**Background**

A maker of workshop equipment sells from a catalogue to small factories and warehouses. Their staff carry boxes by hand between fixed conveyors. The maker wants an indoor mobile robot with powered conveyor shelves. It parks beside a station, hands over a full box and takes an empty one back in the same visit.

**Goals**

- Carry two boxes at once, each 400 x 300 x 200 mm and up to 20 kg, and pass each to either side within 5 s.
- Serve station conveyors 530 and 845 mm above the floor, which stand 10 to 50 mm from the shelf's edge. Other sites need both levels up to 100 mm higher, set in steps of 10 mm or finer.
- Travel at 1 m/s on level floors, climb ramps of 8 %, and stay parked on them without power.
- Run 5 hours on a charge at an average of 150 W, from a 25.6 V pack, which the sites' chargers serve.
- Let one person change the battery with hand tools, without lifting the robot.
- Put a stop button within reach from every side. People share the aisles, so ISO 3691-4 applies.

**Constraints**

- At most 700 mm long, 650 mm wide and 1,400 mm high, so that it passes 800 mm doorways and turns in the aisles.
- At most 90 kg empty.
- Dry indoor floors with cardboard dust.
- The touch screen is already bought for other products and has a VESA 75 mount.
- 150 robots a year, at a build cost of no more than €8,000 each.
- The maker is a sheet metal and machine shop. No single part may need a tool that costs more than €2,000, and one fitter builds each robot.

## Design

**What one trip asks of the robot**

1. **Loads.** I budget 75 kg for the robot. Two boxes make it 115 kg, or 1,128 N. An 8 % ramp pulls with 1,128 x 0.08 = 90 N, and rolling at 2 % adds 23 N, so the wheels must push 113 N. The worst tipping case at a station is both boxes at a shelf's edge, 295 mm from the middle, with the castors swivelled in to 164 mm. That gives 392 N x 131 mm = 51 N·m against 736 N x 164 mm = 121 N·m.

**Two boxes, open on both sides**

2. **Two fixed belt shelves.** One belt on a lift carries only one box, so each exchange takes two trips. Two boxes side by side need 2 x 300, three gaps of 20 and two 40 mm uprights: 740 mm, over the 700 allowed.

3. **An upright at each end.** Boxes leave sideways, so the sides stay clear. A single column would carry each box as a cantilever, 196 N x 247 mm = 48 N·m. Two uprights, lipped channels bent from 3 mm aluminium, share it. They measure 140 x 40 outside, the column with its cover on.

4. **Heights by bolts.** Each upright has four rows of holes at 10 mm pitch. The hangers have two bolt patterns half a pitch apart, so a shelf moves in steps of 5 mm. It is set down on four screw heads, then shimmed and bolted.

**Moving 20 kg from a 50 mm shelf**

5. **A belt on a slider bed.** Driven rollers need three under a 300 mm box, so about six a shelf; a belt needs two. The belt is 450 mm wide on 38 mm rollers. With friction of 0.3, a box needs 196 x 0.3 x 0.019 = 1.1 N·m; the gear motor gives 1.5 rated and 3 starting. At 100 rpm the belt runs at 0.2 m/s.

6. **The motor between the belt's runs.** There are 35 mm between the bed and the return run, so a 32 mm motor fits. A 1:1 toothed belt drives the roller. At 3 N·m it pulls 3 / 0.00955 = 314 N, so a bracket with a 688 bearing supports the shaft's end.

7. **Rails of 12 x 45 mm aluminium.** They hold the drive roller's 6001 bearings; dowels in the crossmembers set the two seats in line. The motor's opening leaves only 1.8 mm of rail above it. A box at the shelf's edge puts 98 N x 88 mm = 8.6 N·m there, about 10 MPa in that strip.

**Grip on floors that aren't flat**

8. **Hub motors.** The battery tunnel and the tyre are 69 mm apart, too little for a geared motor in line with the wheel. A direct-drive hub motor sits inside the 170 mm wheel. The ramp needs 113 x 0.085 / 2 = 4.8 N·m a wheel; the motor is rated at 6. At 135 rpm it runs at 1.2 m/s.

9. **Unsprung swivel castors, sprung drive wheels.** Where an 8 % ramp begins, a wheel midway between castors 410 mm apart hangs 205 x 0.08 / 2 = 8.2 mm clear. Rigid wheels would lose their grip, so each sits on a swing arm with 10 mm of travel either way. The spring's rate is 79,000 x 2.5⁴ / (8 x 18.5³ x 22) = 2.8 N/mm. The tyre load is about 200 N level and 147 N at that dip, so climbing there needs a friction of 113 / 294 = 0.38. With both boxes at one edge, the far spring adds 200 N x 366 mm = 73 N·m about the loaded castors, and the near one takes off 8. That leaves the far castors nearly unloaded, but the push fades as the body lifts.

10. **Low pivots.** They lie 50 mm above the floor and 125 mm from the axle, on the post's side, so a tyre's pull changes its load by only 0.4 of that pull. Climbing screen first, the wheels lose 45 N between them, and the friction needed at the dip rises to 113 / 249 = 0.45.

11. **Spring-applied brakes.** Two of 6 N·m hold 12 / 0.085 = 141 N against the ramp's 90 N.

**A base built round the battery**

12. **Battery in a drawer.** A 25.6 V, 30 Ah pack gives 768 / 150 = 5.1 hours. The drawer travels 356 mm, which brings the 280 mm pack and its plug 5 mm clear of the docking sensor. A side hatch would be blocked by the wheels.

13. **Steel chassis with tabs.** Plates of 4 mm and walls of 2 mm locate each other in slots, so the weldment needs little fixturing. This serves the cost aim better than a machined frame.

14. **An open slot under the deck.** It is 61 mm high, with a lidar at each end. A hollow cross beam in it carries the deck with four steel posts, houses two stop buttons and leads the cables up.

**Stopping for people**

15. **One safety relay.** It reads four stop buttons, the contact edge round the rear, the lidars' zones and a watchdog, and drops two contactors and the brakes. The cost aim leads me to small lidars that aren't safety rated. Two laser scanners of performance level d (ISO 13849-1) must replace them, with zones as wide as the robot at both ends, so that the front is guarded too. They must scan less than 200 mm above the floor, to see a person lying there, so they can't sit in the slot, which starts at 210 mm. The battery hatch and the service door fill the middle of each end, so a place for them, most likely above the castors, has still to be found.

**Making 150 a year without dies**

- Chassis, covers, bands, uprights, guides: laser cut, bent or rolled. Large corners are rolled to R100, so they need no press tool.
- Rails, swing arms, bearing brackets: milled aluminium, each rail's bearing seat in one set-up with its dowel holes.
- Axles, stubs, pins, hub shells: turned.
- Crossmembers, cross beam, nip bars: sawn stock, drilled.
- Screen housing, lamp mount, post cap, button wells: sintered PA12, because moulds would break the tool limit.
- Deck rim: formed ABS. Its two halves are alike, so one tool makes both.
- Bought: motors, brakes, battery, slides, castors, belts, bearings, sensors, computer, relay.

**Cables and hoses**

- Leads run through grommets in the tunnel walls, up four 25 mm ducts in the cross beam, under the deck panel and inside the uprights. There are no hoses.
- Each shelf has one six-pole plug. Its feed has slack under the panel for higher settings.
- The motor leads pass through the hollow wheel axles.

**Assembly and service**

1. Weld, ream, tap and coat the chassis.
2. Fit the battery drawer, then the wheel modules from below, then the castors.
3. Fit the wheel driver, contactors and electronics rack; then covers, lid, lidars and cross beam.
4. Bolt on the deck with its uprights, pull the cables, and fit rim and panel.
5. Build each shelf on the bench. Lower it between the uprights, the lower one first.
6. Fit the head, lamp mount and post cap. Plug in the leads through the rear service door, and close it.

For service, the rack with its fuses comes out through that door, and the conveyor belt is laced, so it changes in place.

**Check against the brief**

- Boxes: met. Guides are 480 mm apart. A box along a guide has 225 mm above the lower belt, under the upper shelf's bolt heads, and 315 mm above the upper belt, under the post cap.
- Transfer: met on paper; 495 mm at 0.2 m/s takes 2.5 s. To be tested at a 50 mm gap.
- Heights: met, 530 and 845 mm, and both up to 100 mm higher, in 5 mm steps. The uprights are as tall as this needs: 100 mm up, a box on the upper belt has 315 - 100 = 215 mm under the post cap, which reaches 8 mm inside the guide. On uprights 100 mm shorter, a 200 mm box could strike the cap once the shelf is more than 15 mm up. The lower shelf is at its lowest setting.
- Speed: met, 1.2 m/s.
- Ramp: torque and parking met even at 90 kg empty, with 5.4 of 6 N·m a wheel and 102 of 141 N; grip to be tested, as the dip then needs a friction of 0.52. The brakes alone stop a full load from 1.2 m/s in 0.6 m on the level but 1.6 m down the ramp. The inertial unit senses a slope only once the robot is on it. The computer must therefore have the ramps marked on its map, slow the robot to 0.6 m/s before each and hold it there to the end. From that speed the brakes take 0.5 x 115 x 0.6² / (141 - 90) = 0.4 m, or 0.6 m if the empty robot weighs 90 kg.
- Running time: missed as the pack ages. New, it gives 5.1 hours, to be tested, but there is no reserve. The first 3 % of wear takes it under 5 hours, so the pack must grow: worn to 80 %, it needs 750 / 0.8 = 938 Wh when new, or 37 Ah. Its case can't grow with it: the strip above the hatch and the drawer's travel leave only a few millimetres. Whether 37 Ah fits into that case is to be worked out.
- Charging: the pack's voltage is met, 25.6 V nominal. That the sites' chargers fit isn't shown: it charges at 29.2 V and 15 A through the rear contacts, and the buyer has to be asked for the chargers' voltage, current and contacts.
- Battery change: met, with a spanner for two strap nuts.
- Stop buttons: met, one on each side. The two in the beam are low, 242 mm up where ISO 13850 advises at least 600, but the post's, 1,229 mm up and 297 mm in from either side, serves both.
- ISO 3691-4: missed. The lidars aren't safety rated, and the front has no contact edge. Only the computer is to keep the speed limit on ramps; a safety-rated watch on the wheels' speed, which drops the brakes, has still to be added.
- Size: met, 618 x 593 x 1,356 mm. Length and width are to be checked again once the scanners have their place.
- Mass: 75 kg budgeted, perhaps 80 as built, and more with scanners and 37 Ah; to be weighed against 90.
- Dust: to be tested. The ball bearings are ordered sealed on both sides, as 2RS, but the cooling air isn't filtered. A filter ahead of the electronics has still to be added, and the fan's flow through it worked out.
- Screen: met, VESA 75.
- Build cost and tool cost: not costed. Tabbed steel, fixed shelves and printed housings serve them; the safety scanners will take a large part of the €8,000. Before release, all parts and hours must be priced against that sum, and the deck rim's forming tool against €2,000.
- Volume and labour: no dies are needed; one fitter's hours are to be tested.

The model that follows still has the small lidars and the 30 Ah pack. I won't release it before the scanners and a larger pack are in.

design.py (build123d, millimetres) builds the pieces and their assembly, and ends with product, the parts list, where each made piece names the folder of its shop programs. Its other words: bodies: what moves as one, the first standing still; joins: how the copies of a body hold; joints: a tree, each at 0 in the pose drawn; stops: copies that meet at the end of a range; couples: gears, screws, belts and cables; rolls: how it runs on the floor; springs: their two ends; cables: drawn only; order: each copy with the way it comes from, and how far; show: about six seconds of the product at work; along: threaded on before the wire is fixed; carries: the load of its use; yearly: how many are made in a year; spec: the ratings, loads, sizes and flows of such a product; drives: what moves each axis; tools: tool points with their payload. Part 1 of 4:

FILE: design.py
"""Conveyor shelf mobile robot: a differential base, a deck, two uprights and two belt shelves.

x runs from the screen column (front) to the perforated post (rear); the belts run along y.
"""
from math import atan2, cos, degrees, hypot, radians, sin, tan

from build123d import *


X, Y, Z = Vector(1, 0, 0), Vector(0, 1, 0), Vector(0, 0, 1)
BOTH = (-1, 1)
PITCH = {3: 0.5, 4: 0.7, 5: 0.8, 6: 1, 8: 1.25}
CLEAR = {3: 3.4, 4: 4.5, 5: 5.5, 6: 6.6, 8: 9}
SINK = 2.24  # head of an ISO 10642 screw, in diameters
PRESS = 0.07  # interference of a roller's stub
SEAT_GRIP = 0.02  # of a bearing's outer ring in aluminium: N7
LEAD_IN = 0.5  # chamfer of a milled seat
BOND = 0.06  # play of a bonded round seat
PRINT_PLAY = 0.4  # each side of a printed piece in bent or extruded metal
CLINCH_HOLE, STANDOFF_HOLE, WELD_NUT_HOLE = {3: 4.2, 4: 5.4}, 4.2, 10.5  # clinch nuts, M3 clinch standoff, DIN 929 M8


def pairs(x, y):
    """Four places, symmetric about both axes."""
    return [(i * x, j * y) for i in BOTH for j in BOTH]


def circle(radius, count, first=0):
    return [(radius * cos(radians(first + 360 * k / count)), radius * sin(radians(first + 360 * k / count))) for k in range(count)]


# ---- Outline and levels
LENGTH, WIDTH, CORNER = 574, 540, 100
END, SIDE = LENGTH / 2, WIDTH / 2
SKIN, SEAM = 1.5, 0.5
SKIRT_Z, LID_Z, LID_T = 36, 208, 2
BASE_TOP = LID_Z + LID_T
BAND_Z, DECK_Z, DECK_T = 271, 311, 5
DECK_TOP = DECK_Z + DECK_T

# ---- Chassis
PLATE_T, WALL_T, FRAME_INSET = 4, 2, 2
FLOOR_TOP, FRAME_Z = SKIRT_Z + PLATE_T, LID_Z - PLATE_T
TUNNEL_H = FRAME_Z - FLOOR_TOP
TUNNEL_Y, WALL_END, BULKHEAD_X = 106, 280, 50
SLOT_W = 3  # a tab bears on its slot's inner side; the weld fills the rest
TAB_W, TAB_PLAY, WALL_TABS, BULKHEAD_TABS = 30, 0.2, (-200, 0, 200), (-60, 60)
WALL_PORTS = [(100, 90), (100, 170), (225, 170)]  # cable ways, x and z
PORT_D = 32
COVER_POST_W, COVER_POST_T = 22, 5
LUG_W, LUG_H, STRIP_SCREW_Y = 104, 30, 44
BAY_WINDOW, DRIVER_WAY_D = (62, 252, 101), 12  # ways for a screwdriver through the top frame; the window: from x, to x, half width

# ---- Covers
SEAM_FRONT_X, SEAM_REAR_X, SEAM_Y = -166, 151, 157
SEAM_SCREW, EDGE_SCREW = 5, 6  # a cover screw's distance from the seam and from the edge
LIGHT_H, LIGHT_END, DIFFUSER_T = 22, 162, 2
COVER_SCREW_Z = (SKIRT_Z + EDGE_SCREW, SKIRT_Z + LIGHT_H + EDGE_SCREW, LID_Z - EDGE_SCREW)
HATCH_W, HATCH_H, HATCH_Z, STRIP_Z = 308, 130, 106, 174
BUMPER_T, BUMPER_CAP, BUMPER_SCREW_Y = 10, 3, (-120, -40, 40, 120)
LIGHT_BAR_Y, LIGHT_BAR_SCREW = 250, 120
CORNER_SCREW, EAR_W = (-197, 171), 18  # a lid screw over each front castor
LID_SCREWS = [(x, s * y) for x, y in (CORNER_SCREW, (-70, 173), (-103, 220), (-103, 241), (156, 220), (187, 220), (-262, 74), (262, 74)) for s in BOTH]
PLINTH_L, PLINTH_W, PLINTH_T, PLINTH_X = 64, 82, 8, 254
PLINTH_SCREWS = [(6, -34), (6, 34)]
LIDAR_X, LIDAR_SCREWS, LIDAR_CABLE_X, LIDAR_PORT_D = -7, [(-21, -14), (7, 14)], -20, 12  # on the plinth
DOCK_Z, DOCK_SCREW_Y, DOCK_PORT_D = 190, 30, 12
DOOR_Z, DOORWAY, DOOR, DOOR_SCREWS = 152, (192, 92), (224, 106), pairs(104, 40)  # service door of the electronics
FAN_Z, FAN_SCREWS, SWITCH_AT, RESET_AT = 165, pairs(25, 25), (-131, 170), (131, 170)
CHARGER_Z, CHARGER_SCREW_Y, CHARGER_PADS = 82, 46, [(-20, 0), (20, 0)]

# ---- Drive wheels and suspension
WHEEL_D, TYRE_W, TRACK = 170, 50, 404
AXLE_Z, TYRE_Y = WHEEL_D / 2, TRACK / 2 - TYRE_W / 2
HUB_D, HUB_BORE, HUB_BOSS_D, HUB_SCREWS = 140, 124, 52, circle(66, 6)
HUB_BEARING = (20, 42, 12)  # 6004
HUB_BEARING_Z = (-4, 39)  # from the tyre's inner face
HUB_SPLIT, MOTOR_Z, MOTOR_W, SEAL_D, SEAL_W = 5, 11, 26, 30, 5
AXLE_FLATS, AXLE_SHANK_D, AXLE_SEAT_D, AXLE_COLLAR_D, AXLE_BORE = 17, 19.6, 25, 30, 12
BRAKE_D, BRAKE_L, BRAKE_HUB, BRAKE_SCREWS, BRAKE_THREAD = 100, 19.5, (44, 6), circle(42, 3, 90), 12  # hub: across flats, length
# The arms trail from low pivots on the post side: a tyre's pull or drag changes its load by only PIVOT_Z / ARM_L of itself.
ARM_Y, ARM_W, ARM_L, PIVOT_Z, ARM_BOSS_D = 144, 20, 125, 50, 28
ARM_RISE, ARM_BOTTOM, ARM_TOP = AXLE_Z - PIVOT_Z, 8, 24  # above the pivot: the axle, and the faces of the tail
CLAMP_GAP, CAP_T, CAP_L, CAP_SCREW = 0.3, 12, 48, 17  # cap screws at 6 N m
PIN_D, BUSH_D, BUSH_L, BUSH_FLANGE, PIVOT_LUG_T, PIVOT_PLAY = 12, 14, 9, 1, 6, 0.3
LUG_NOSE, WEB_T, WEB_W = 16, 3, 56
PIVOT_HALF = ARM_W / 2 + BUSH_FLANGE + PIVOT_PLAY
SPRING_ARM, SPRING_D, SPRING_WIRE, SPRING_COILS, SPRING_FREE = 190, 21, 2.5, 22, 166  # 200 N on each tyre, with the wheel's own weight
SPRING_X, SPRING_Z = ARM_L - SPRING_ARM, PIVOT_Z + ARM_TOP
SPRING_L = FRAME_Z - SPRING_Z
SWING = 4.6  # 10 mm at the wheel
ROD_D, ROD_TAIL_D, ROD_THREAD, ROD_SLOT, PAD_D, PAD_T, WASHER_T = 14, 8, (5, 10), (14, 9), 18, 4, 2
ROD_SLOT_X = SPRING_ARM + 0.5  # the rod's mean place over the swing
BUMP_Z = round(PIVOT_Z + (SPRING_ARM + ROD_D / 2) * tan(radians(SWING)) + ARM_TOP / cos(radians(SWING)), 1)
DROOP_Z = round(PIVOT_Z - (SPRING_ARM + PAD_D / 2) * tan(radians(SWING)) + ARM_BOTTOM / cos(radians(SWING)), 1)
CASTERS, CASTER_H, CASTER_WHEEL_D, CASTER_TRAIL = pairs(205, 188), 100, 75, 24
CASTER_SCREWS = pairs(22.5, 22.5)  # caster plate: four M6 on a 45 square
CASTER_SWEEP, BRIDGE_W, BRIDGE_SEAT_D, BRIDGE_TURN = 128, 60, 80, 45  # a bridge lies across its corner

# ---- Battery drawer and electronics
BATTERY = (280, 176, 120)
BATTERY_X, DRAWER_Z, DRAWER_T, DRAWER_TRAVEL = -105, 44, 2, 356  # the battery comes clear of the dock sensor
SLIDE_T, SLIDE_H, SLIDE_L, SLIDE_Z = 13.2, 45, 350, 130  # a 12.7 slide floats in a side space of 12.7 to 13.5
SLIDE_STAGE = DRAWER_TRAVEL / 2
SLIDE_FRONT, SLIDE_SCREWS, SLIDE_RELIEF = -278, (-225, -110, 5), (6, 1)  # relief: width and depth of the lane over the wall's screws
DRAWER_Y, STRAP_STUD_Z, STRAP_W, FOAM_T, FOAM_GAP = TUNNEL_Y - SLIDE_T, 159, 30, 3, 2
LATCH_SCREWS, LATCH_LIFT, LATCH_BOLT = pairs(40.5, 22), 5, (20, 16, 24)  # bolt: width, from and to depth
PLUG_Z, SOCKET_SCREW_Y, KEY_W, KEY_H = 90, 27, 50, 60  # key: the tongue that a reversed battery's plug lands on
PILLARS, PILLAR_H = [(243, s * 86) for s in BOTH], 70
RACK_Z, RACK_T, RACK_X, RACK_L, RACK_W = FLOOR_TOP + PILLAR_H, 2, 161, 202, 184
TONGUE_Y, TONGUE_W, TONGUE_PLAY = 45, 24, 0.6  # the rack's front edge lies in the bulkhead
# Units with two or four lugs: middle, then the lugs from the middle.
WHEEL_DRIVER = ((140, 0), pairs(30, 71))
CONTACTOR = [((215, s * 48), [(0, -25), (0, 25)]) for s in BOTH]
SHUNT = ((244, 0), [(0, -25), (0, 25)])
CHARGE_DIODE = ((244, -55), [(0, -18), (0, 18)])
FLOOR_LUGS = [(x + u, y + v) for (x, y), lugs in (WHEEL_DRIVER, *CONTACTOR, SHUNT, CHARGE_DIODE) for u, v in lugs]
COMPUTER = ((112, 29), [(0, -55), (0, 55)])
SAFETY_RELAY = ((212, 50), [(-37, 0), (37, 0)])
POWER_BOARD = ((209, -32), pairs(46, 44))
IO_BOARD = ((110, -62), pairs(40, 24))
POWER_BOARD_SIZE, IO_BOARD_SIZE, BELT_BOARD_SIZE = (100, 96), (88, 56), (90, 34)
BATTERY_PLUG, PLUG_PEGS = (26, -36), [(-2.3, -8), (-2.3, 8)]  # on the power board
BOARD_T, BOARD_LIFT, LUG_T = 1.6, 6, 3

# ---- Cross beam and deck
BEAM_W, BEAM_WALL, BEAM_END, FOOT_W, FOOT_END, FOOT_T = 60, 3, 257, 92, 263, 6
BEAM_Z = BASE_TOP + FOOT_T
BEAM_H = DECK_Z - BEAM_Z
FOOT_SCREWS = pairs(39, 238) + pairs(39, 90)
BEAM_SCREWS = [(0, s * y) for y in (130, 215) for s in BOTH]
RIVET_NUT = (7, 12)  # M5
DUCTS, DUCT_D = (-54, -18, 18, 54), 25  # cable ways through the beam
GUSSET_Y, GUSSET_T = 251, 4
SIDE_STOP_Z, WELL_DEPTH, WELL_SCREW = 242, 24, (7, 290)
DECK_POSTS, DECK_POST_AF = pairs(185, 128), 19
BAND_SEAM_X, BAND_FLANGE, BAND_SCREW = 115, 18, 11
END_BAND_SCREWS = [(END - BAND_SCREW, s * 110) for s in BOTH] + [(168, s * (SIDE - BAND_SCREW)) for s in BOTH]
SIDE_BAND_SCREW_X = (-80, 80)
WINDOW_W, WINDOW_H, WINDOW_T = 240, 43, 3
CAMERA_X, CAMERA_SCREW_Y = 255, 22
RIM_H, RIM_T, RIM_DRAFT, RIM_EDGE, RIM_SPACER = 32, 2.5, 3, 4, 30
RIM_Z = DECK_TOP + RIM_SPACER + RIM_T - RIM_H
RIM_CORNER_R, RIM_CORNER_ANGLES = 85, (20, 70)  # two screws in each corner, from its centre
RIM_CORNER_SCREWS = [(END - CORNER + RIM_CORNER_R * cos(radians(a)), SIDE - CORNER + RIM_CORNER_R * sin(radians(a))) for a in RIM_CORNER_ANGLES]
RIM_SCREWS = [(s * x, y) for x, y in ((276, 150), *RIM_CORNER_SCREWS, (150, 259)) for s in BOTH]
PANEL_L, PANEL_T, PANEL_CORNER = 493, 8, 45
PANEL_SPACER, PANEL_POSTS, MAGNET_H, MAGNET_SEAT = 40, pairs(195, 190) + pairs(40, 105), 2, (10.2, 3)
SPEAKER, RADIO = ((80, 130), [(-27, 0), (27, 0)]), ((-80, 130), [(-27, 0), (27, 0)])

# ---- Uprights and head
UPRIGHT_W, UPRIGHT_D, UPRIGHT_T, LIP_Y = 140, 40, 3, 35
UPRIGHT_X = END - UPRIGHT_D
SHOE_T, SHOE_BOLTS, SHOE_DOWELS = 8, [(x, s * y) for x, y in ((-29, 50), (11, 85)) for s in BOTH], [(-29, -85), (-29, 85)]
DOWEL_D, DOWEL_SLIP = 6, 6.1  # ISO 2338 pin, and its hole in the deck
UPRIGHT_Z, POST_TOP, COLUMN_TOP = DECK_TOP + SHOE_T, 1188, 1238  # a box passes under the post cap with the upper shelf 100 higher
ROW_Y, ROW_Z, ROW_PITCH, ROW_COUNT = (53.5, 42.5), 430, 10, 58
COLUMN_SCREW_X, COLUMN_SCREW_Z = 11, [352 + 99 * k for k in range(9)]
MOUNT_SCREW, CAP_SCREWS, CLIP_SCREWS = (21, 1222), [(24, 1176), (24, 1166)], [(17, 646), (17, 1045)]
CLIP_EYE = 12.5
HEAD_W, HEAD_H, HEAD_D, HEAD_FLAT, HEAD_CORNER, HEAD_Z, SHELL_T = 318, 196, 34, 121, 30, 1208, 3
SCREEN, SCREEN_Z, VESA = (217, 136), 15, pairs(37.5, 37.5)  # VESA 75
HEAD_SCREWS = pairs(132, 55) + [(0, -87), (0, 87)]
BACK_T, HEAD_SLOT_W, HEAD_SLOT_TRAVEL, HEAD_RECESS_W, HEAD_RECESS_H = 3.5, 3.6, 1, 6.5, 2  # the bezel's screws lie sunk in slots
HEAD_BOLTS, HEAD_PORT_Y, HEAD_PORT_D = [(s * 22, y) for y in (-78, 14) for s in BOTH], -55, 25
MOUNT_D, MOUNT_Y, MOUNT_H, MOUNT_SKIRT, MOUNT_EDGE, MOUNT_WALL = 55, (-156, 75), 77, 12, 20, 2
LAMP_R, LAMP_L, LAMP_X, LAMP_SCREWS, LENS_W, LENS_Y = 41, 182, 8, [(17, -35), (17, 35)], 25, (34, 0, -34)
HEAD_STOP, POST_STOP_X, CAP_H = (27.5, -125), 11, 41
STOP_HOLE, BUTTON_HOLE = 22.3, 19.2  # IEC 60947-5-1 22 mm operator; 19 mm push button

# ---- Shelves; z from a shelf's underside
SHELF_Z, SHELF_HALF, BOX_TOP, BOX_Y, STRIP_H, STRIP_T = (480, 795), 295, 49, 81, 39, 2
HANGER_T, SHIM_T, RAIL_T, RAIL_H, TRAY_T = 4, 1, 12, 45, 1
MID_Z, ROLLER_Z = 25, 30  # middle of the side boxes; the rollers lie higher, so that rails and guide feet stay below the belt
RAIL_OUT = UPRIGHT_X - SHIM_T - HANGER_T
RAIL_IN, RAIL_END = RAIL_OUT - RAIL_T, SHELF_HALF - STRIP_T
RAIL_MID, RAIL_LOW, RAIL_TOP, BOX_D = RAIL_IN + RAIL_T / 2, TRAY_T, TRAY_T + RAIL_H, END - RAIL_OUT
ROLLER_D, ROLLER_BORE, ROLLER_HALF, BELT_W, BELT_T = 38, 28, 228, 450, 1
DRIVE_Y, IDLER_Y, TAKE_UP = 265, -259, (-8, 7)  # the 1164 belt is stretched 0.3 % here; take-up: 8 tighter, 7 slacker
DRIVE_BEARING, IDLER_BEARING, MOTOR_BEARING = (12, 28, 8), (12, 32, 10), (8, 16, 5)  # 6001, 6201, 688
GROOVE_W, GROOVE_H = 6, 2.5
PLUG_D, PLUG_L, PLUG_BORE, IDLER_D, IDLER_END_D = 29, 19, 20, 16, 11.9
JACK_NOTCH, JACK_NOTCH_H, JACK_NOTCH_R, JACK_L = 5.5, 18, 4, 40  # a jack screw's head lies in the rail's end, behind the edge strip
NIP_ANGLE, NIP_GAP, NIP_SCREW, NIP_SCREW_X = (35, 3), 2.5, 20, (-220, 0, 220)  # leg and wall; gap to the belt; screws from the heel
SADDLE_X = (-135.5, -55.5, 55.5, 135.5)
GEAR_MOTOR_D, GEAR_MOTOR_L, GEAR_MOTOR_AT, MOTOR_SLIDE = 32, 100, (DRIVE_Y - 60, 28), 4
GEAR_MOTOR_SCREWS, MOTOR_PILOT_D, MOTOR_WAY_D, STUB_WAY_D = circle(13, 4, 45), 18, GEAR_MOTOR_D + 0.4, 22
# Motor plate and bearing bracket: y and z from the motor's axis
MOTOR_PLATE_T, MOTOR_PLATE_Y, MOTOR_PLATE_H, MOTOR_CLAMPS = 5, (-62, 24), 34, [(-52, s * 9) for s in BOTH]
BRACKET_Y, BRACKET_FOOT, BRACKET_H, BRACKET_D, BRACKET_ARM = (-33, 12), 18, 25, 32, 6
BRACKET_SCREWS, BRACKET_SPOT = [(-24, s * 7) for s in BOTH], (8, 1.5)
BRACKET_X = RAIL_OUT + MOTOR_PLATE_T
PULLEY_D, PULLEY_BORE, PULLEY_L, PULLEY_X, PULLEY_FLAT = 18.3, 8, 25, BRACKET_X + 0.5, 3.5  # 3MGT, 20 teeth
PULLEY_HUB_D, PULLEY_GRUB_Z, TOOTHED_BELT_Z, SHAFT_END = 18, 21.5, 9, PULLEY_X + PULLEY_L
CROSS_Y, CROSS_T, CROSS_H, CROSS_SCREW_Z, CROSS_PORTS = 130, 10, 32, 8, (-165, -120, -75, 75, 120, 165)
RAIL_DOWEL_D, RAIL_DOWEL_L, RAIL_DOWEL_SEAT, RAIL_DOWEL_SLIP = 4, 16, 10, 4.05  # ISO 2338 pin, its depth in a crossmember and its hole in a rail
BED_T, BED_L, BED_X, BED_SCREW = 3, 480, (4, 227), 85
BED_MID = sum(BED_X) / 2
RAIL_SCREW_X, RAIL_SCREW_Y, STRIP_SCREW_Z = RAIL_IN + 4, (-180, -60, 60, 180), 5
STRIP_LIFT = TRAY_T + 2 * SEAM  # between the rails, the tray's edge shows under the edge strip
TRAY_SCREW_Y = (-270, -140, 0, 140, 270)
RAIL_PORTS, RAIL_PORT, RAIL_PORT_Z, SOCKET_PORT = (-204, 112), (14, 28), 28, 24  # cable ways: y, width and height, z
SHELF_SOCKET_D, SHELF_SOCKET_L = 16, 8
HANGER_W, HANGER_SCREWS, HANGER_BOLT_Z, HANGER_BOLT_PITCH, REST_HEAD_D = 132, pairs(50, 12), (-10, -15), 20, 8.5
BELT_BOARD_Y, BELT_BOARD_SCREW = -147, 40
BOX_SCREW_Y, BOX_SCREW_Z, BLOCK_W, BLOCK_H, BLOCK_TOP_X, BLOCK_STEP = (95, 281), 15, 15, 45, (17, 35), 6
BOX_TOP_Y = (BOX_SCREW_Y[0] - BLOCK_STEP, BOX_SCREW_Y[1] + BLOCK_STEP)
GUIDE_T, GUIDE_Z, GUIDE_KINK, GUIDE_FLARE, GUIDE_SLOT = 2, (53, 95), 240, 10, (100, 232)
FOOT_ALONG, FOOT_REACH = (18, 55), 14  # a flare's foot on its side box
EYE_Z, EYE_X, EYE_Y, EYE_SCREW = 62, 34.5, (124, 251), 10
BUTTON_AT, BAR_Y, BAR_Z, BAR_L, BAR_SCREW, LAMP_LEAD = (25, 176), 156, 80.5, 160, 74, (5.5, 111)
BAR_LUG_T, LAMP_PORT_D, LAMP_SLIT, EYE_PORT = 2.5, 6.4, 3.4, (10, 6)


# ---- Features that many pieces share
def seats(points, way):
    """Places for screws that bear at these points and go in along way."""
    return [Plane(Vector(p), z_dir=-way).location for p in points]


def level(points, z):
    return [(x, y, z) for x, y in points]


def shifted(middle, points):
    return [(middle[0] + x, middle[1] + y) for x, y in points]


def block(x0, x1, y0, y1, z0, z1, mode=Mode.ADD):
    with Locations(((x0 + x1) / 2, (y0 + y1) / 2, (z0 + z1) / 2)):
        Box(abs(x1 - x0), abs(y1 - y0), abs(z1 - z0), mode=mode)


def pegs(points, way, d, length, mode=Mode.ADD):
    with Locations(*seats(points, way)):
        Cylinder(d / 2, length, align=(Align.CENTER, Align.CENTER, Align.MAX), mode=mode)


def holes(points, way, d, depth):
    pegs(points, way, d, depth, Mode.SUBTRACT)


def blind_threads(points, way, d, depth):
    holes(points, way, d, depth)
    holes(points, way, d - PITCH[d], depth + 2 * PITCH[d])


def countersinks(points, way, d, depth):
    with Locations(*seats(points, way)):
        CounterSinkHole(CLEAR[d] / 2, SINK * d / 2, depth, counter_sink_angle=90)


def lead_ins(points, way, d):
    with Locations(*seats(points, way)):
        Cone(d / 2 - LEAD_IN, d / 2 + LEAD_IN, 2 * LEAD_IN, align=(Align.CENTER, Align.CENTER, Align.MAX), mode=Mode.SUBTRACT)


def rounds(points, d):
    with Locations(*points):
        Circle(d / 2, mode=Mode.SUBTRACT)


def window(x0, x1, y0, y1, r=0):
    with Locations(((x0 + x1) / 2, (y0 + y1) / 2)):
        if r:
            RectangleRounded(abs(x1 - x0), abs(y1 - y0), r, mode=Mode.SUBTRACT)
        else:
            Rectangle(abs(x1 - x0), abs(y1 - y0), mode=Mode.SUBTRACT)


def bent(plane, line, t, r):
    """Section of a bent strip: one face follows line, the metal lies to its left, the bends have the inner radius r."""
    face = [Vector(p) for p in line]
    ways = [(b - a).normalized() for a, b in zip(face, face[1:])]
    back = [p + Z.cross(a + b) * (t / (1 + a.dot(b))) for p, a, b in zip(face, [ways[0], *ways], [*ways, ways[-1]])]
    lefts = [a.cross(b).Z > 0 for a, b in zip(ways, ways[1:])]
    with BuildSketch(plane) as section:
        with BuildLine():
            FilletPolyline(*face, radius=[r + t * left for left in lefts])
            FilletPolyline(*back, radius=[r + t * (not left) for left in lefts])
            Line(face[0], back[0])
            Line(face[-1], back[-1])
        make_face()
    return section.sketch


def half_section(profile):
    """The sketch of a turned piece, from (diameter, z) corners."""
    with BuildSketch(Plane.XZ) as section:
        Polygon(*[(d / 2, z) for d, z in profile], align=None)
    return section.sketch


def hexagon(af, z):
    with BuildSketch(Plane.XY.offset(z)) as section:
        RegularPolygon(af / 2, 6, major_radius=False)
    return section.sketch


def make_ring(bore, d, length):
    with BuildPart() as ring:
        with BuildSketch():
            Circle(d / 2)
            Circle(bore / 2, mode=Mode.SUBTRACT)
        extrude(amount=length)
    return ring.part


# ---- Chassis: a steel weldment
def chassis_outline():
    """Floor and top frame: notches for the cover posts, slots for the tunnel walls' tabs."""
    RectangleRounded(LENGTH - 2 * FRAME_INSET, WIDTH - 2 * FRAME_INSET, CORNER - FRAME_INSET)
    half, deep = (COVER_POST_W + TAB_PLAY) / 2, SKIN + COVER_POST_T
    for s in BOTH:
        for x in (SEAM_FRONT_X, SEAM_REAR_X):
            window(x - half, x + half, s * (SIDE - deep), s * SIDE)
        for y in (-SEAM_Y, SEAM_Y):
            window(s * (END - deep), s * END, y - half, y + half)
    with Locations(*[(x, s * (TUNNEL_Y + SLOT_W / 2)) for x in WALL_TABS for s in BOTH]):
        Rectangle(TAB_W + TAB_PLAY, SLOT_W, mode=Mode.SUBTRACT)


def make_floor():
    with BuildPart() as floor:
        with BuildSketch():
            chassis_outline()
            rounds(CASTERS, CASTER_SWEEP)
            for s in BOTH:
                window(-WHEEL_D / 2 - 2, WHEEL_D / 2 + 2, s * (ARM_Y - 18), s * (TYRE_Y + TYRE_W + 8), 4)
                window(0, ARM_L + LUG_NOSE, s * (ARM_Y - PIVOT_HALF), s * (ARM_Y + PIVOT_HALF), 4)
            window(-235, 25, -80, 80, 20)  # air inlet under the battery
            width, near, far = LATCH_BOLT
            window(-END + near - 0.8, -END + far + 1.5, -width / 2 - 1, width / 2 + 1)
            with Locations(*[(BULKHEAD_X + WALL_T - SLOT_W / 2, y) for y in BULKHEAD_TABS]):
                Rectangle(SLOT_W, TAB_W + TAB_PLAY, mode=Mode.SUBTRACT)
            rounds(PILLARS + FLOOR_LUGS, 4)
            rounds(pairs(LIGHT_BAR_SCREW, LIGHT_BAR_Y), 3)
        extrude(amount=PLATE_T)
    return floor.part


def make_top_frame():
    with BuildPart() as frame:
        with BuildSketch():
            chassis_outline()
            x0, x1, half = BAY_WINDOW
            window(x0, x1, -half, half, 4)
            window(-x1, -x0, -half + 10, half - 10, 12)
            window(-22, 22, -75, 75, 10)
            for s in BOTH:
                window(-255, -118, s * 146, s * 240, 40)
                window(-160, -84, s * 120, s * 205, 12)
                window(72, 142, s * 120, s * 250, 12)
                window(110, 262, s * 146, s * 206, 25)
                window(-24, 24, s * 125, s * 250, 12)
                with Locations((CORNER_SCREW[0], s * (CORNER_SCREW[1] - EAR_W))):
                    SlotCenterToCenter(2 * EAR_W, EAR_W, rotation=90)
            window(-END, -END + SKIN + COVER_POST_T, -(LUG_W + TAB_PLAY) / 2, (LUG_W + TAB_PLAY) / 2)
            rounds(DECK_POSTS, WELD_NUT_HOLE)
            rounds(FOOT_SCREWS, 4)
            rounds([(s * (PLINTH_X + x), y) for x, y in PLINTH_SCREWS for s in BOTH], 4)
            rounds(LID_SCREWS, 3)
            rounds(pairs(LIGHT_BAR_SCREW, LIGHT_BAR_Y), DRIVER_WAY_D)
        extrude(amount=PLATE_T)
        countersinks([(SPRING_X, s * ARM_Y, PLATE_T) for s in BOTH], -Z, 5, PLATE_T)
    return frame.part


def make_tunnel_wall():
    """Drawn flat: x as in the robot, y upward from the floor."""
    with BuildPart() as wall:
        with BuildSketch():
            Rectangle(2 * WALL_END, TUNNEL_H, align=(Align.CENTER, Align.MIN))
            with Locations(*[(x, TUNNEL_H / 2) for x in WALL_TABS]):
                Rectangle(TAB_W, TUNNEL_H + 2 * (PLATE_T - 0.5))
            for x in (-250, -110):
                window(x, x + 120, 20, 62, 12)
                window(x, x + 120, 118, 148, 12)
            rounds([(x, z - FLOOR_TOP) for x, z in WALL_PORTS], PORT_D)
            rounds([(x, SLIDE_Z - FLOOR_TOP) for x in SLIDE_SCREWS], CLEAR[4])
        extrude(amount=WALL_T / 2, both=True)
    return wall.part


def make_bulkhead():
    with BuildPart() as bulkhead:
        with BuildSketch():
            Rectangle(2 * TUNNEL_Y, TUNNEL_H - 40, align=(Align.CENTER, Align.MIN))  # the harness passes over it
            with Locations(*[(y, 0) for y in BULKHEAD_TABS]):
                Rectangle(TAB_W, 2 * (PLATE_T - 0.5))
            z = PLUG_Z - FLOOR_TOP
            window(-20.5, 20.5, z - 10.5, z + 10.5, 2)
            rounds([(s * SOCKET_SCREW_Y, z) for s in BOTH], CLEAR[3])
            rounds([(s * 70, z) for s in BOTH], PORT_D)
            for s in BOTH:
                window(s * (DRAWER_Y - 1), s * TUNNEL_Y, SLIDE_Z - SLIDE_H / 2 - 1 - FLOOR_TOP, TUNNEL_H)
                with Locations((s * TONGUE_Y, PILLAR_H)):
                    Rectangle(TONGUE_W + TONGUE_PLAY, RACK_T + TONGUE_PLAY, align=(Align.CENTER, Align.MIN), mode=Mode.SUBTRACT)
        extrude(amount=WALL_T)
    return bulkhead.part


def make_cover_post():
    with BuildPart() as post:
        with BuildSketch():
            Rectangle(COVER_POST_W, LID_Z - SKIRT_Z - PLATE_T / 2, align=(Align.CENTER, Align.MIN))  # the weld lies on its end, and is dressed flush under the lid
            rounds([(s * SEAM_SCREW, z - SKIRT_Z) for z in COVER_SCREW_Z for s in BOTH], 3)
        extrude(amount=-COVER_POST_T)
    return post.part


def make_sensor_lug():
    with BuildPart() as lug:
        with BuildSketch():
            Rectangle(LUG_W, LUG_H, align=(Align.CENTER, Align.MAX))
            rounds([(s * y, z - LID_Z) for y, z in ((STRIP_SCREW_Y, COVER_SCREW_Z[2]), (DOCK_SCREW_Y, DOCK_Z)) for s in BOTH], 3)
            rounds([(0, DOCK_Z - LID_Z)], DOCK_PORT_D)
        extrude(amount=-COVER_POST_T)
    return lug.part


def make_caster_bridge():
    half, top = CASTER_SWEEP / 2 + 2 + PLATE_T, CASTER_H - FLOOR_TOP + PLATE_T
    with BuildPart() as bridge:
        extrude(bent(Plane.XZ, [(half, 0), (half, top), (-half, top), (-half, 0)], PLATE_T, PLATE_T), BRIDGE_W / 2, both=True)
        pegs([(0, 0, top)], -Z, BRIDGE_SEAT_D, PLATE_T)
        holes([Vector(x, y, top).rotate(Axis.Z, BRIDGE_TURN) for x, y in CASTER_SCREWS], -Z, CLEAR[6], PLATE_T)
    return bridge.part


def make_pivot_lug():
    with BuildPart() as lug:
        with BuildSketch() as side:
            top, foot = ARM_BOSS_D / 2, FLOOR_TOP - PIVOT_Z
            Polygon((-LUG_NOSE, foot), (top, foot), (top, top), (-LUG_NOSE, top), align=None)
            fillet(side.vertices().sort_by_distance((top, top))[0], top)
            Circle(PIN_D / 2, mode=Mode.SUBTRACT)
        extrude(amount=PIVOT_LUG_T / 2, both=True)
    return lug.part


def make_pivot_web():
    """Ties a pair of pivot lugs to the tunnel wall and the top frame. Drawn flat: x outward from the wall, y upward from the floor."""
    lugs, snipe = PIVOT_Z + ARM_BOSS_D / 2 - FLOOR_TOP, 5
    with BuildPart() as web:
        with BuildSketch():
            Polygon((snipe, 0), (WEB_W, 0), (WEB_W, lugs + 4), (12, TUNNEL_H), (0, TUNNEL_H), (0, snipe), align=None)
        extrude(amount=WEB_T / 2, both=True)
    return web.part


# ---- Suspension
CAP_SEAT, CAP_RECESS = ARM_RISE - AXLE_FLATS / 2 + CLAMP_GAP, CAP_L + 8


def make_swing_arm():
    """Drawn flat: the pivot at the origin, x toward the axle, y up. Its crown carries the brake."""
    tail, notch, boss, crown = SPRING_ARM + 16, AXLE_SHANK_D + 0.1, ARM_BOSS_D / 2, ARM_RISE + BRAKE_SCREWS[0][1] + 10
    belly, back = (ARM_L - 45, ARM_BOTTOM), [(ARM_L + 46, ARM_TOP), (ARM_L + 8, crown), (ARM_L - 8, crown), (ARM_L - 50, ARM_RISE)]
    with BuildPart() as arm:
        with BuildSketch() as side:
            with BuildLine():
                Polyline((0, -boss), belly, (tail, ARM_BOTTOM), (tail, ARM_TOP), *back, (0, boss))
                ThreePointArc((0, boss), (-boss, 0), (0, -boss))
            make_face()
            fillet([side.vertices().sort_by_distance(corner)[0] for corner in (belly, *back)], 10)
            window(ARM_L - CAP_RECESS / 2, ARM_L + CAP_RECESS / 2, 0, CAP_SEAT, 3.5)
            window(ARM_L - notch / 2, ARM_L + notch / 2, 0, ARM_RISE + AXLE_FLATS / 2, 3.5)
            rounds(shifted((ARM_L, ARM_RISE), BRAKE_SCREWS), CLEAR[5])
            Circle(BUSH_D / 2, mode=Mode.SUBTRACT)
        extrude(amount=ARM_W / 2, both=True)
        with BuildSketch(Plane.XZ):
            with Locations((ROD_SLOT_X, 0)):
                SlotOverall(*ROD_SLOT)
        extrude(amount=ARM_TOP + 1, both=True, mode=Mode.SUBTRACT)
        blind_threads([(ARM_L + s * CAP_SCREW, CAP_SEAT, 0) for s in BOTH], Y, 6, 16)
        for s in BOTH:
            lead_ins([(0, 0, s * ARM_W / 2)], -Z * s, BUSH_D)
    return arm.part


def make_axle_cap():
    with BuildPart() as cap:
        with BuildSketch():
            RectangleRounded(CAP_L, ARM_W, 3)
            rounds([(s * CAP_SCREW, 0) for s in BOTH], CLEAR[6])
        extrude(amount=CAP_T)
    return cap.part


PIN_GRIP = 2 * (PIVOT_HALF + PIVOT_LUG_T + PIVOT_PLAY)
PIN_RUN = PIN_D - 0.04
PIVOT_PIN = [(0, 3), (15, 3), (16, 2.5), (16, 0), (PIN_RUN, 0), (PIN_RUN, -PIN_GRIP), (9, -PIN_GRIP), (9, -PIN_GRIP - 1.15),  # groove for DIN 6799 9
             (PIN_RUN, -PIN_GRIP - 1.15), (PIN_RUN, -PIN_GRIP - 3), (PIN_RUN - 2, -PIN_GRIP - 4), (0, -PIN_GRIP - 4)]


def make_pivot_pin():
    with BuildPart() as pin:
        revolve(half_section(PIVOT_PIN), Axis.Z)
    return pin.part


ROD_SHOULDER, ROD_END = BUMP_Z + PAD_T - FRAME_Z, DROOP_Z - PAD_T - FRAME_Z
GUIDE_ROD = [(0, 0), (ROD_D - 1, 0), (ROD_D, -0.5), (ROD_D, ROD_SHOULDER), (ROD_TAIL_D, ROD_SHOULDER), (ROD_TAIL_D, ROD_END + 0.3), (ROD_TAIL_D - 0.6, ROD_END), (0, ROD_END)]


def make_guide_rod():
    with BuildPart() as rod:
        revolve(half_section(GUIDE_ROD), Axis.Z)
        blind_threads([(0, 0, 0)], -Z, *ROD_THREAD)
        blind_threads([(0, 0, ROD_END)], Z, *ROD_THREAD)
    return rod.part


def make_spring():
    return make_ring(SPRING_D - 2 * SPRING_WIRE, SPRING_D, SPRING_L)


def make_bump_ring():
    return make_ring(ROD_TAIL_D, ROD_D, PAD_T)


def make_droop_pad():
    return make_ring(ROD_TAIL_D + 0.4, PAD_D, PAD_T)


def make_droop_washer():
    return make_ring(CLEAR[5], PAD_D, WASHER_T)


def make_pivot_bush():
    with BuildPart() as bush:
        revolve(half_section([(PIN_D, BUSH_FLANGE), (20, BUSH_FLANGE), (20, 0), (BUSH_D, 0), (BUSH_D, BUSH_FLANGE - BUSH_L), (PIN_D, BUSH_FLANGE - BUSH_L)]), Axis.Z)
    return bush.part


# ---- Hub motor: z runs outward from the tyre's inner face
AXLE_D, HUB_SEAT, HUB_BEARING_W = HUB_BEARING[0], HUB_BEARING[1] - SEAT_GRIP, HUB_BEARING[2]
INNER_Z, OUTER_Z = HUB_BEARING_Z[0] + HUB_BEARING_W, HUB_BEARING_Z[1]
AXLE_START, AXLE_END, FLAT_END = ARM_Y - ARM_W / 2 - TYRE_Y - 2, OUTER_Z + HUB_BEARING_W, ARM_Y + ARM_W / 2 - TYRE_Y
AXLE_FIT, STATOR_FIT = AXLE_D - 0.01, AXLE_SEAT_D - BOND  # the axle stands still, so its bearings slip on: g6
SPIDER_Z = MOTOR_Z + 13
COVER_END = FLAT_END + 12
# The three phase cores leave the bore by the upper slanted hole, the sensors' cable by the lower one.
LEAD_HOLE_D, LEAD_HOLE_Z, LEAD_SLANT, AXLE_BORE_END = 8.5, 9.5, 60, 16
LEAD_WAYS = [Z.rotate(Axis.X, -s * LEAD_SLANT) for s in BOTH]
HUB_LEADS = [(2.5, -1.4, 1.5, 11.5), (2.5, 1.4, 1.5, 11.5), (2.5, 0, 3.9, 10), (5, 0, -2.7, 13)]  # diameter, place in the bore, z of its turn
WHEEL_AXLE = [(0, AXLE_END), (AXLE_FIT - 2, AXLE_END), (AXLE_FIT, AXLE_END - 1), (AXLE_FIT, OUTER_Z), (STATOR_FIT - 1, OUTER_Z), (STATOR_FIT, OUTER_Z - 0.5),
              (STATOR_FIT, SPIDER_Z), (AXLE_COLLAR_D, SPIDER_Z), (AXLE_COLLAR_D, INNER_Z + 1), (AXLE_SEAT_D, INNER_Z + 1), (AXLE_SEAT_D, INNER_Z), (AXLE_FIT, INNER_Z),
              (AXLE_FIT, COVER_END - 1), (AXLE_SHANK_D, COVER_END - 3), (AXLE_SHANK_D, AXLE_START + 1), (AXLE_SHANK_D - 2, AXLE_START), (0, AXLE_START)]


def make_wheel_axle():
    """Its shank is relieved, so that bearing and seal pass the flats untouched by their edges."""
    with BuildPart() as axle:
        revolve(half_section(WHEEL_AXLE), Axis.Z)
        for s in BOTH:
            block(-AXLE_D, AXLE_D, s * AXLE_FLATS / 2, s * AXLE_D, AXLE_START, FLAT_END, Mode.SUBTRACT)
        holes([(0, 0, AXLE_START)], Z, AXLE_BORE, AXLE_BORE_END - AXLE_START)
        for way in LEAD_WAYS:
            holes([(0, 0, LEAD_HOLE_Z)], way, LEAD_HOLE_D, 21)
    return axle.part


def make_axle_plug():
    """Grips the motor's four leads and shuts the axle's bore."""
    with BuildPart() as plug:
        revolve(half_section([(0, -1.5), (15, -1.5), (15, 0), (AXLE_BORE, 0), (AXLE_BORE, 7.5), (AXLE_BORE - 1, 8), (0, 8)]), Axis.Z)
        for d, x, y, _ in HUB_LEADS:
            holes([(x, y, -1.5)], Z, d, 9.5)
    return plug.part


SHELL_END = AXLE_END + 4
HUB_SHELL = [(0, SHELL_END), (HUB_BOSS_D - 2, SHELL_END), (HUB_BOSS_D, SHELL_END - 1), (HUB_BOSS_D, OUTER_Z + 4), (HUB_D - 2, OUTER_Z + 4), (HUB_D, OUTER_Z + 3), (HUB_D, HUB_SPLIT),
             (HUB_BORE + 1, HUB_SPLIT), (HUB_BORE, HUB_SPLIT + 0.5), (HUB_BORE, MOTOR_Z + MOTOR_W), (HUB_BORE - 6, MOTOR_Z + MOTOR_W), (HUB_BORE - 6, OUTER_Z),
             (HUB_SEAT + 1, OUTER_Z), (HUB_SEAT, OUTER_Z + 0.5), (HUB_SEAT, AXLE_END), (SEAL_D, AXLE_END), (SEAL_D, AXLE_END + 1), (0, AXLE_END + 1)]


def make_hub_shell():
    with BuildPart() as shell:
        revolve(half_section(HUB_SHELL), Axis.Z)
        blind_threads(level(HUB_SCREWS, HUB_SPLIT), Z, 4, 9)
    return shell.part


SPIGOT_D = HUB_BORE - 0.12  # a slip fit between turned faces; the motor's air gap is 1
HUB_COVER = [(SEAL_D + 1, COVER_END), (BRAKE_HUB[0] - 1, COVER_END), (HUB_BOSS_D, COVER_END + 2), (HUB_BOSS_D, 1), (HUB_D - 1, 1), (HUB_D, 1.5), (HUB_D, HUB_SPLIT), (SPIGOT_D, HUB_SPLIT),
             (SPIGOT_D, INNER_Z - 0.5), (SPIGOT_D - 1, INNER_Z), (HUB_SEAT + 1, INNER_Z), (HUB_SEAT, INNER_Z - 0.5), (HUB_SEAT, HUB_BEARING_Z[0]), (SEAL_D, HUB_BEARING_Z[0]), (SEAL_D, COVER_END + 0.5)]


def make_hub_cover():
    """The hexagon on its boss turns the brake's disc."""
    with BuildPart() as cover:
        revolve(half_section(HUB_COVER), Axis.Z)
        with BuildSketch(Plane.XY.offset(COVER_END)):
            Circle(HUB_BOSS_D)
            RegularPolygon(BRAKE_HUB[0] / 2, 6, major_radius=False, mode=Mode.SUBTRACT)
        extrude(amount=BRAKE_HUB[1], mode=Mode.SUBTRACT)
        holes(level(HUB_SCREWS, 1), Z, CLEAR[4], HUB_SPLIT - 1)
    return cover.part


DISC_D, DISC_Z, DISC_T = 74, COVER_END + 1.5, 4


def make_brake_body():
    """Magnet, springs, armature and end plate. The springs clamp the disc until the coil is fed; two screws free it for towing."""
    back, front, throat = FLAT_END, FLAT_END + BRAKE_L, HUB_BOSS_D + 4
    with BuildPart() as body:
        revolve(half_section([(SEAL_D, back), (BRAKE_D, back), (BRAKE_D, front), (throat, front), (throat, DISC_Z + DISC_T + 0.1), (DISC_D + 1, DISC_Z + DISC_T + 0.1),
                              (DISC_D + 1, DISC_Z - 0.1), (throat, DISC_Z - 0.1), (throat, COVER_END - 1), (SEAL_D, COVER_END - 1)]), Axis.Z)
        holes(level(BRAKE_SCREWS, back), Z, 5, BRAKE_THREAD)
    return body.part


def make_brake_disc():
    with BuildPart() as disc:
        pegs([(0, 0, DISC_Z)], Z, DISC_D, DISC_T)
        extrude(hexagon(BRAKE_HUB[0] + 0.1, DISC_Z), DISC_T, mode=Mode.SUBTRACT)
    return disc.part


def make_stator():
    """Eighteen wound teeth on a spider."""
    web = SPIDER_Z - MOTOR_Z
    with BuildPart() as stator:
        revolve(half_section([(AXLE_SEAT_D, web), (70, web), (70, 2), (78, 2), (78, MOTOR_W - 2), (70, MOTOR_W - 2), (70, web + 4), (32, web + 4), (32, MOTOR_W), (AXLE_SEAT_D, MOTOR_W)]), Axis.Z)
        with Locations((0, 0, MOTOR_W / 2)), PolarLocations(46, 18):
            Box(16, 11.5, MOTOR_W)
    return stator.part


def make_rotor():
    with BuildPart() as rotor:
        with BuildSketch():
            Circle((HUB_BORE - BOND) / 2)
            Circle(58.5, mode=Mode.SUBTRACT)
            with PolarLocations(57, 20):
                Rectangle(4, 15)
        extrude(amount=MOTOR_W)
    return rotor.part


def make_tyre():
    with BuildPart() as tyre:
        add(make_ring(HUB_D + BOND, WHEEL_D, TYRE_W))
        fillet(tyre.edges().filter_by(GeomType.CIRCLE).group_by(SortBy.RADIUS)[-1], 5)
    return tyre.part


def make_encoder_head():
    with BuildPart() as head:
        revolve(half_section([(50, 0), (66, 0), (66, 12), (62, 12), (62, 2), (50, 2)]), Axis.Z)
    return head.part


# ---- Casters: origin at the middle of the plate's top
CASTER_AXLE_Z = CASTER_WHEEL_D / 2 - CASTER_H


def make_caster_plate():
    with BuildPart() as plate:
        with BuildSketch():
            RectangleRounded(60, 60, 6)
            rounds(CASTER_SCREWS, CLEAR[6])
        extrude(amount=-3)
        pegs([(0, 0, -3)], -Z, 42, 6)
        pegs([(0, 0, -9)], -Z, 12, 6.2)
        pegs([(0, 0, -15.2)], -Z, 18, 2)
    return plate.part


def make_caster_fork():
    with BuildPart() as fork:
        with BuildSketch(Plane.XZ):
            Polygon((-20, -15), (CASTER_TRAIL - 8, CASTER_AXLE_Z - 8), (CASTER_TRAIL + 9, CASTER_AXLE_Z - 8), (CASTER_TRAIL + 2, -15), align=None)
        extrude(amount=16, both=True)
        block(-40, 60, -13.5, 13.5, -15, -CASTER_H, Mode.SUBTRACT)
        block(-20, CASTER_TRAIL + 2, -16, 16, -12, -15)
        pegs([(0, 0, -9.1)], -Z, 44, 3)
        holes([(0, 0, -9)], -Z, 12.1, 6)
        pegs([(CASTER_TRAIL, -16, CASTER_AXLE_Z)], Y, 8, 32)
    return fork.part


def make_caster_wheel():
    r = CASTER_WHEEL_D
    with BuildPart() as wheel:
        revolve(half_section([(8.1, -13.3), (22, -13.3), (22, -6), (r - 18, -6), (r - 18, -12), (r - 5, -12), (r, -8), (r, 8), (r - 5, 12), (r - 18, 12), (r - 18, 6), (22, 6), (22, 13.3), (8.1, 13.3)]), Axis.Z)
    return wheel.part


# ---- Battery drawer
DRAWER_H = DRAWER_T + BATTERY[2]
STRAP_Z = DRAWER_Z + DRAWER_H + FOAM_GAP


def make_battery_tray():
    """Origin under the battery's middle."""
    t, lip, half = DRAWER_T, BATTERY[0] / 2 + 0.75 + DRAWER_T, BATTERY[0] / 2 - 4
    front = -END + SKIN - BATTERY_X
    with BuildPart() as tray:
        extrude(bent(Plane.YZ, [(-DRAWER_Y, DRAWER_H), (-DRAWER_Y, 0), (DRAWER_Y, 0), (DRAWER_Y, DRAWER_H)], t, t), half, both=True)
        extrude(bent(Plane.XZ, [(-lip, 28), (-lip, 0), (lip, 0), (lip, 28)], t, t), 75, both=True)
        block(-lip, t - lip, -KEY_W / 2, KEY_W / 2, 28, KEY_H)
        extrude(bent(Plane.XY.offset(10), [(-half, -DRAWER_Y + t), (front, -DRAWER_Y + t), (front, -135)], t, t), DRAWER_H - 10, dir=Z)
        extrude(bent(Plane.XY.offset(10), [(front, 135), (front, DRAWER_Y - t), (-half, DRAWER_Y - t)], t, t), DRAWER_H - 10, dir=Z)
        holes([(x - BATTERY_X, -DRAWER_Y, SLIDE_Z - DRAWER_Z) for x in SLIDE_SCREWS], Y, CLEAR[4], 2 * DRAWER_Y)
        holes([(0, -DRAWER_Y, STRAP_STUD_Z - DRAWER_Z)], Y, 4, 2 * DRAWER_Y)
    return tray.part


def make_battery_strap():
    """Straddles the tray, and presses the battery down through its foam. It hooks onto two studs that point away from the battery."""
    half, stud = DRAWER_Y + DRAWER_T, STRAP_STUD_Z - STRAP_Z
    with BuildPart() as strap:
        extrude(bent(Plane.YZ, [(half, stud - 6), (half, DRAWER_T), (-half, DRAWER_T), (-half, stud - 6)], DRAWER_T, DRAWER_T), STRAP_W / 2, both=True)
        with BuildSketch(Plane.XZ):
            with Locations((-STRAP_W / 2, stud)):
                SlotCenterToCenter(STRAP_W, CLEAR[4])
        extrude(amount=half, both=True, mode=Mode.SUBTRACT)
    return strap.part


def make_strap_foam():
    with BuildPart() as foam:
        Box(STRAP_W, BATTERY[1] - 16, FOAM_T, align=(Align.CENTER, Align.CENTER, Align.MAX))
    return foam.part


def make_battery():
    with BuildPart() as battery:
        Box(*BATTERY, align=(Align.CENTER, Align.CENTER, Align.MIN))
        fillet(battery.edges(), 5)
        z = PLUG_Z - DRAWER_Z - DRAWER_T
        block(BATTERY[0] / 2, BULKHEAD_X - 6 - BATTERY_X, -20, 20, z - 10, z + 10)
        for s in BOTH:  # sunk handles
            block(s * 70, s * 100, -55, 55, BATTERY[2] - 32, BATTERY[2], Mode.SUBTRACT)
            block(s * 100, s * 120, -55, 55, BATTERY[2] - 32, BATTERY[2] - 10, Mode.SUBTRACT)
    return battery.part


def make_battery_socket():
    with BuildPart() as socket:
        block(-33, 33, -13, 13, -6, 0)
        block(-20, 20, -10, 10, 0, 12)
        holes([(s * SOCKET_SCREW_Y, 0, 0) for s in BOTH], -Z, 3, 6)
    return socket.part


def slide_channel(length, y0, y1, half):
    """The bed of the next member in: two lips, a closed rear end and a stop at the front."""
    block(0, length, y0, y1 - 1.5, -half, half, Mode.SUBTRACT)
    block(0, length, y0, y1, 3 - half, half - 3, Mode.SUBTRACT)
    block(0, 4, y0, y0 + 1.3, -4, 4)


def slide_runner(length, y0, y1, half, top):
    """A member that runs in that bed, with the groove that ends its travel."""
    block(0, length, y0 + 0.1, y1 - 1.6, 0.1 - half, half - 0.1)
    block(0, length, y1 - 1.6, top, 3.2 - half, half - 3.2)
    block(0, 4 + SLIDE_STAGE, y0, y0 + 1.5, -4.2, 4.2, Mode.SUBTRACT)


OUTER_BED, MIDDLE_BED = (SLIDE_L - 3, 3, 10, SLIDE_H / 2 - 2), (SLIDE_L - 6, 6, 11.5, SLIDE_H / 2 - 7.5)


def make_slide_outer():
    """x from the front end, y from the tunnel wall."""
    with BuildPart() as outer:
        block(0, SLIDE_L, 0, OUTER_BED[2], -SLIDE_H / 2, SLIDE_H / 2)
        slide_channel(*OUTER_BED)
        holes([(x - SLIDE_FRONT, 0, 0) for x in SLIDE_SCREWS], Y, 4, 3)
    return outer.part


def make_slide_middle():
    with BuildPart() as middle:
        slide_runner(*OUTER_BED, MIDDLE_BED[2])
        slide_channel(*MIDDLE_BED)
        (length, back, *_), (width, depth) = OUTER_BED, SLIDE_RELIEF
        block(0, length, back, back + depth, -width / 2, width / 2, Mode.SUBTRACT)
    return middle.part


def make_slide_inner():
    with BuildPart() as inner:
        slide_runner(*MIDDLE_BED, SLIDE_T)
        holes([(x - SLIDE_FRONT, SLIDE_T, 0) for x in SLIDE_SCREWS], -Y, 4, 4.6)
    return inner.part


def make_hatch():
    with BuildPart() as hatch:
        with BuildSketch():
            RectangleRounded(HATCH_W, HATCH_H, 1)
            window(-35.2, 35.2, -19.2, 19.2, 2)
            rounds(LATCH_SCREWS, CLEAR[3])
        extrude(amount=-SKIN)
    return hatch.part

def make_latch_frame():
    with BuildPart() as frame:
        with BuildSketch():
            RectangleRounded(90, 55, 3)
        extrude(amount=5)
        chamfer(frame.edges().group_by(Axis.Z)[-1], 1)
        block(-37, 37, -20, 20, 3, 5, Mode.SUBTRACT)
        block(-31, 31, -17, 5, 0, 5, Mode.SUBTRACT)
        holes(level(LATCH_SCREWS, 0), Z, 3, 4.4)
    return frame.part


def make_latch_case():
    width, near, far = LATCH_BOLT
    with BuildPart() as case:
        block(-45, 45, -27, 27, -SKIN - 3, -SKIN)
        with BuildSketch():
            RectangleRounded(70, 38, 2)
        extrude(amount=-far - 3)
        block(-31, 31, -17, 5, -near + 2, 0, Mode.SUBTRACT)
        block(-width / 2 - 0.1, width / 2 + 0.1, -19, 16, -far - 0.1, -near + 0.1, Mode.SUBTRACT)
        block(-width / 2 - 0.1, width / 2 + 0.1, -5, -2 + LATCH_LIFT, -near, -near + 2, Mode.SUBTRACT)
        holes(level(LATCH_SCREWS, 0), -Z, CLEAR[3], SKIN + 3)
    return case.part


def make_latch_bolt():
    """The finger lifts the tab; the tip's back is bevelled so that the drawer shuts with a push."""
    width, near, far = LATCH_BOLT
    tip = FLOOR_TOP - 3 - HATCH_Z
    with BuildPart() as bolt:
        with BuildSketch(Plane.YZ):
            Polygon((tip, -near), (tip, -near - 1), (tip + 4, -far), (8, -far), (8, -near), (-2, -near), (-2, -3), (-5, -3), (-5, -near), align=None)
        extrude(amount=width / 2, both=True)
    return bolt.part


# ---- Base covers
def make_corner_cover():
    """Origin at the middle of its arc, half way up; the far one is the near one upside down."""
    cx, cy, half = CORNER - END, CORNER - SIDE, (LID_Z - SKIRT_Z) / 2
    x, y = SEAM_FRONT_X - cx, -SEAM_Y - cy
    with BuildPart() as cover:
        extrude(bent(Plane.XY, [(-CORNER, y - SEAM / 2), (-CORNER, -CORNER), (x - SEAM / 2, -CORNER)], SKIN, CORNER - SKIN), half, both=True)
        holes([(-CORNER, y - SEAM_SCREW, s * (half - EDGE_SCREW)) for s in BOTH], X, CLEAR[3], SKIN)
        holes([(x - SEAM_SCREW, -CORNER, s * (half - EDGE_SCREW)) for s in BOTH], Y, CLEAR[3], SKIN)
    return cover.part


def make_side_cover():
    length, height = SEAM_REAR_X - SEAM_FRONT_X, LID_Z - SKIRT_Z - LIGHT_H
    with BuildPart() as cover:
        with BuildSketch():
            Rectangle(length - SEAM, height)
            rounds(pairs(length / 2 - SEAM_SCREW, height / 2 - EDGE_SCREW), CLEAR[3])
        extrude(amount=-SKIN)
    return cover.part


def make_front_strip():
    with BuildPart() as strip:
        with BuildSketch():
            Rectangle(2 * SEAM_Y - SEAM, LID_Z - STRIP_Z, align=(Align.CENTER, Align.MAX))
            rounds([(s * y, -EDGE_SCREW) for y in (SEAM_Y - SEAM_SCREW, STRIP_SCREW_Y) for s in BOTH], CLEAR[3])
            rounds([(s * DOCK_SCREW_Y, DOCK_Z - LID_Z) for s in BOTH], CLEAR[3])
            rounds([(0, DOCK_Z - LID_Z)], DOCK_PORT_D)
        extrude(amount=-SKIN)
    return strip.part


REAR_SCREWS = [(s * (SEAM_Y - SEAM_SCREW), z) for z in COVER_SCREW_Z[1:] for s in BOTH]
BUMPER_Z = SKIRT_Z + LIGHT_H / 2


def make_rear_cover():
    """Origin on the robot's axis, at the floor."""
    x = SEAM_REAR_X + SEAM / 2
    with BuildPart() as cover:
        extrude(bent(Plane.XY.offset(SKIRT_Z), [(x, -SIDE), (END, -SIDE), (END, SIDE), (x, SIDE)], SKIN, CORNER - SKIN), LID_Z - SKIRT_Z, dir=Z)
        block(SEAM_REAR_X, LIGHT_END, -SIDE, SIDE, SKIRT_Z, SKIRT_Z + LIGHT_H, Mode.SUBTRACT)
        holes([(SEAM_REAR_X + SEAM_SCREW, -SIDE, z) for z in COVER_SCREW_Z[1:]], Y, CLEAR[3], WIDTH)
        with BuildSketch(Plane.YZ.offset(END)):  # openings of the rear face
            with Locations(*REAR_SCREWS, *[(s * CHARGER_SCREW_Y, CHARGER_Z) for s in BOTH], *[(y, BUMPER_Z) for y in BUMPER_SCREW_Y]):
                Circle(CLEAR[3] / 2)
            with Locations((0, DOOR_Z)):
                RectangleRounded(*DOORWAY, 6)
                with Locations(*DOOR_SCREWS):
                    Circle(CLINCH_HOLE[3] / 2)
            with Locations((0, CHARGER_Z)):
                RectangleRounded(76.6, 30.6, 2)
            with Locations(SWITCH_AT):
                Rectangle(19.2, 12.9)
            with Locations(RESET_AT):
                Circle(BUTTON_HOLE / 2)
            with Locations((80, BUMPER_Z)):
                Circle(3.5)
        extrude(amount=-SKIN, mode=Mode.SUBTRACT)
    return cover.part


def make_service_door():
    """Carries the fan. Behind it lie the fuses and all plugs of the rack, which comes out this way.."""
    with BuildPart() as door:
        with BuildSketch():
            RectangleRounded(*DOOR, 8)
            rounds(DOOR_SCREWS + shifted((0, FAN_Z - DOOR_Z), FAN_SCREWS), CLEAR[3])
            with Locations((0, FAN_Z - DOOR_Z)), GridLocations(0, 7, 1, 6):
                SlotOverall(46, 4, mode=Mode.SUBTRACT)
        extrude(amount=SKIN)
    return door.part


def make_diffuser():
    with BuildPart() as diffuser:
        with BuildSketch():
            Rectangle(LIGHT_END - SEAM_FRONT_X - SEAM, LIGHT_H - SEAM)
        extrude(amount=DIFFUSER_T)
    return diffuser.part


def make_light_bar():
    with BuildPart() as bar:
        block(-LIGHT_BAR_SCREW - 6, LIGHT_BAR_SCREW + 6, -6, 6, 0, LUG_T)
        block(-LIGHT_BAR_SCREW + 7, LIGHT_BAR_SCREW - 7, -6, 6, 0, 16)
        holes([(s * LIGHT_BAR_SCREW, 0, 0) for s in BOTH], Z, CLEAR[3], LUG_T)
    return bar.part


def make_bumper():
    x, out = LIGHT_END + BUMPER_CAP, BUMPER_T
    with BuildPart() as bumper:
        extrude(bent(Plane.XY, [(x, -SIDE - out), (END + out, -SIDE - out), (END + out, SIDE + out), (x, SIDE + out)], out, CORNER), LIGHT_H / 2, both=True)
        holes([(END, y, 0) for y in BUMPER_SCREW_Y], X, 3, 6)
    return bumper.part


def make_bumper_cap():
    with BuildPart() as cap:
        with BuildSketch(Plane.YZ):
            RectangleRounded(BUMPER_T, LIGHT_H, 2)
        extrude(amount=BUMPER_CAP)
    return cap.part


def make_lid():
    with BuildPart() as lid:
        with BuildSketch():
            RectangleRounded(LENGTH, WIDTH, CORNER)
            rounds(LID_SCREWS, CLEAR[3])
            rounds([(s * (PLINTH_X + x), y) for x, y in PLINTH_SCREWS for s in BOTH], CLEAR[4])
            rounds(FOOT_SCREWS, CLEAR[4])
            rounds(DECK_POSTS, CLEAR[8])
            rounds([(0, y) for y in DUCTS], DUCT_D)
            rounds([(s * (PLINTH_X + LIDAR_CABLE_X), 0) for s in BOTH], LIDAR_PORT_D)
        extrude(amount=LID_T)
    return lid.part


def make_lidar_plinth():
    with BuildPart() as plinth:
        with BuildSketch():
            RectangleRounded(PLINTH_L, PLINTH_W, 3)
            rounds(PLINTH_SCREWS, CLEAR[4])
            rounds([(LIDAR_CABLE_X, 0)], 10)
        extrude(amount=PLINTH_T)
        countersinks(level(LIDAR_SCREWS, 0), Z, 3, PLINTH_T)
    return plinth.part


def make_lidar_base():
    with BuildPart() as base:
        with BuildSketch():
            RectangleRounded(39, 39, 4)
        extrude(amount=14)
        holes([(x - LIDAR_X, y, 0) for x, y in LIDAR_SCREWS], Z, 3, 9)
    return base.part
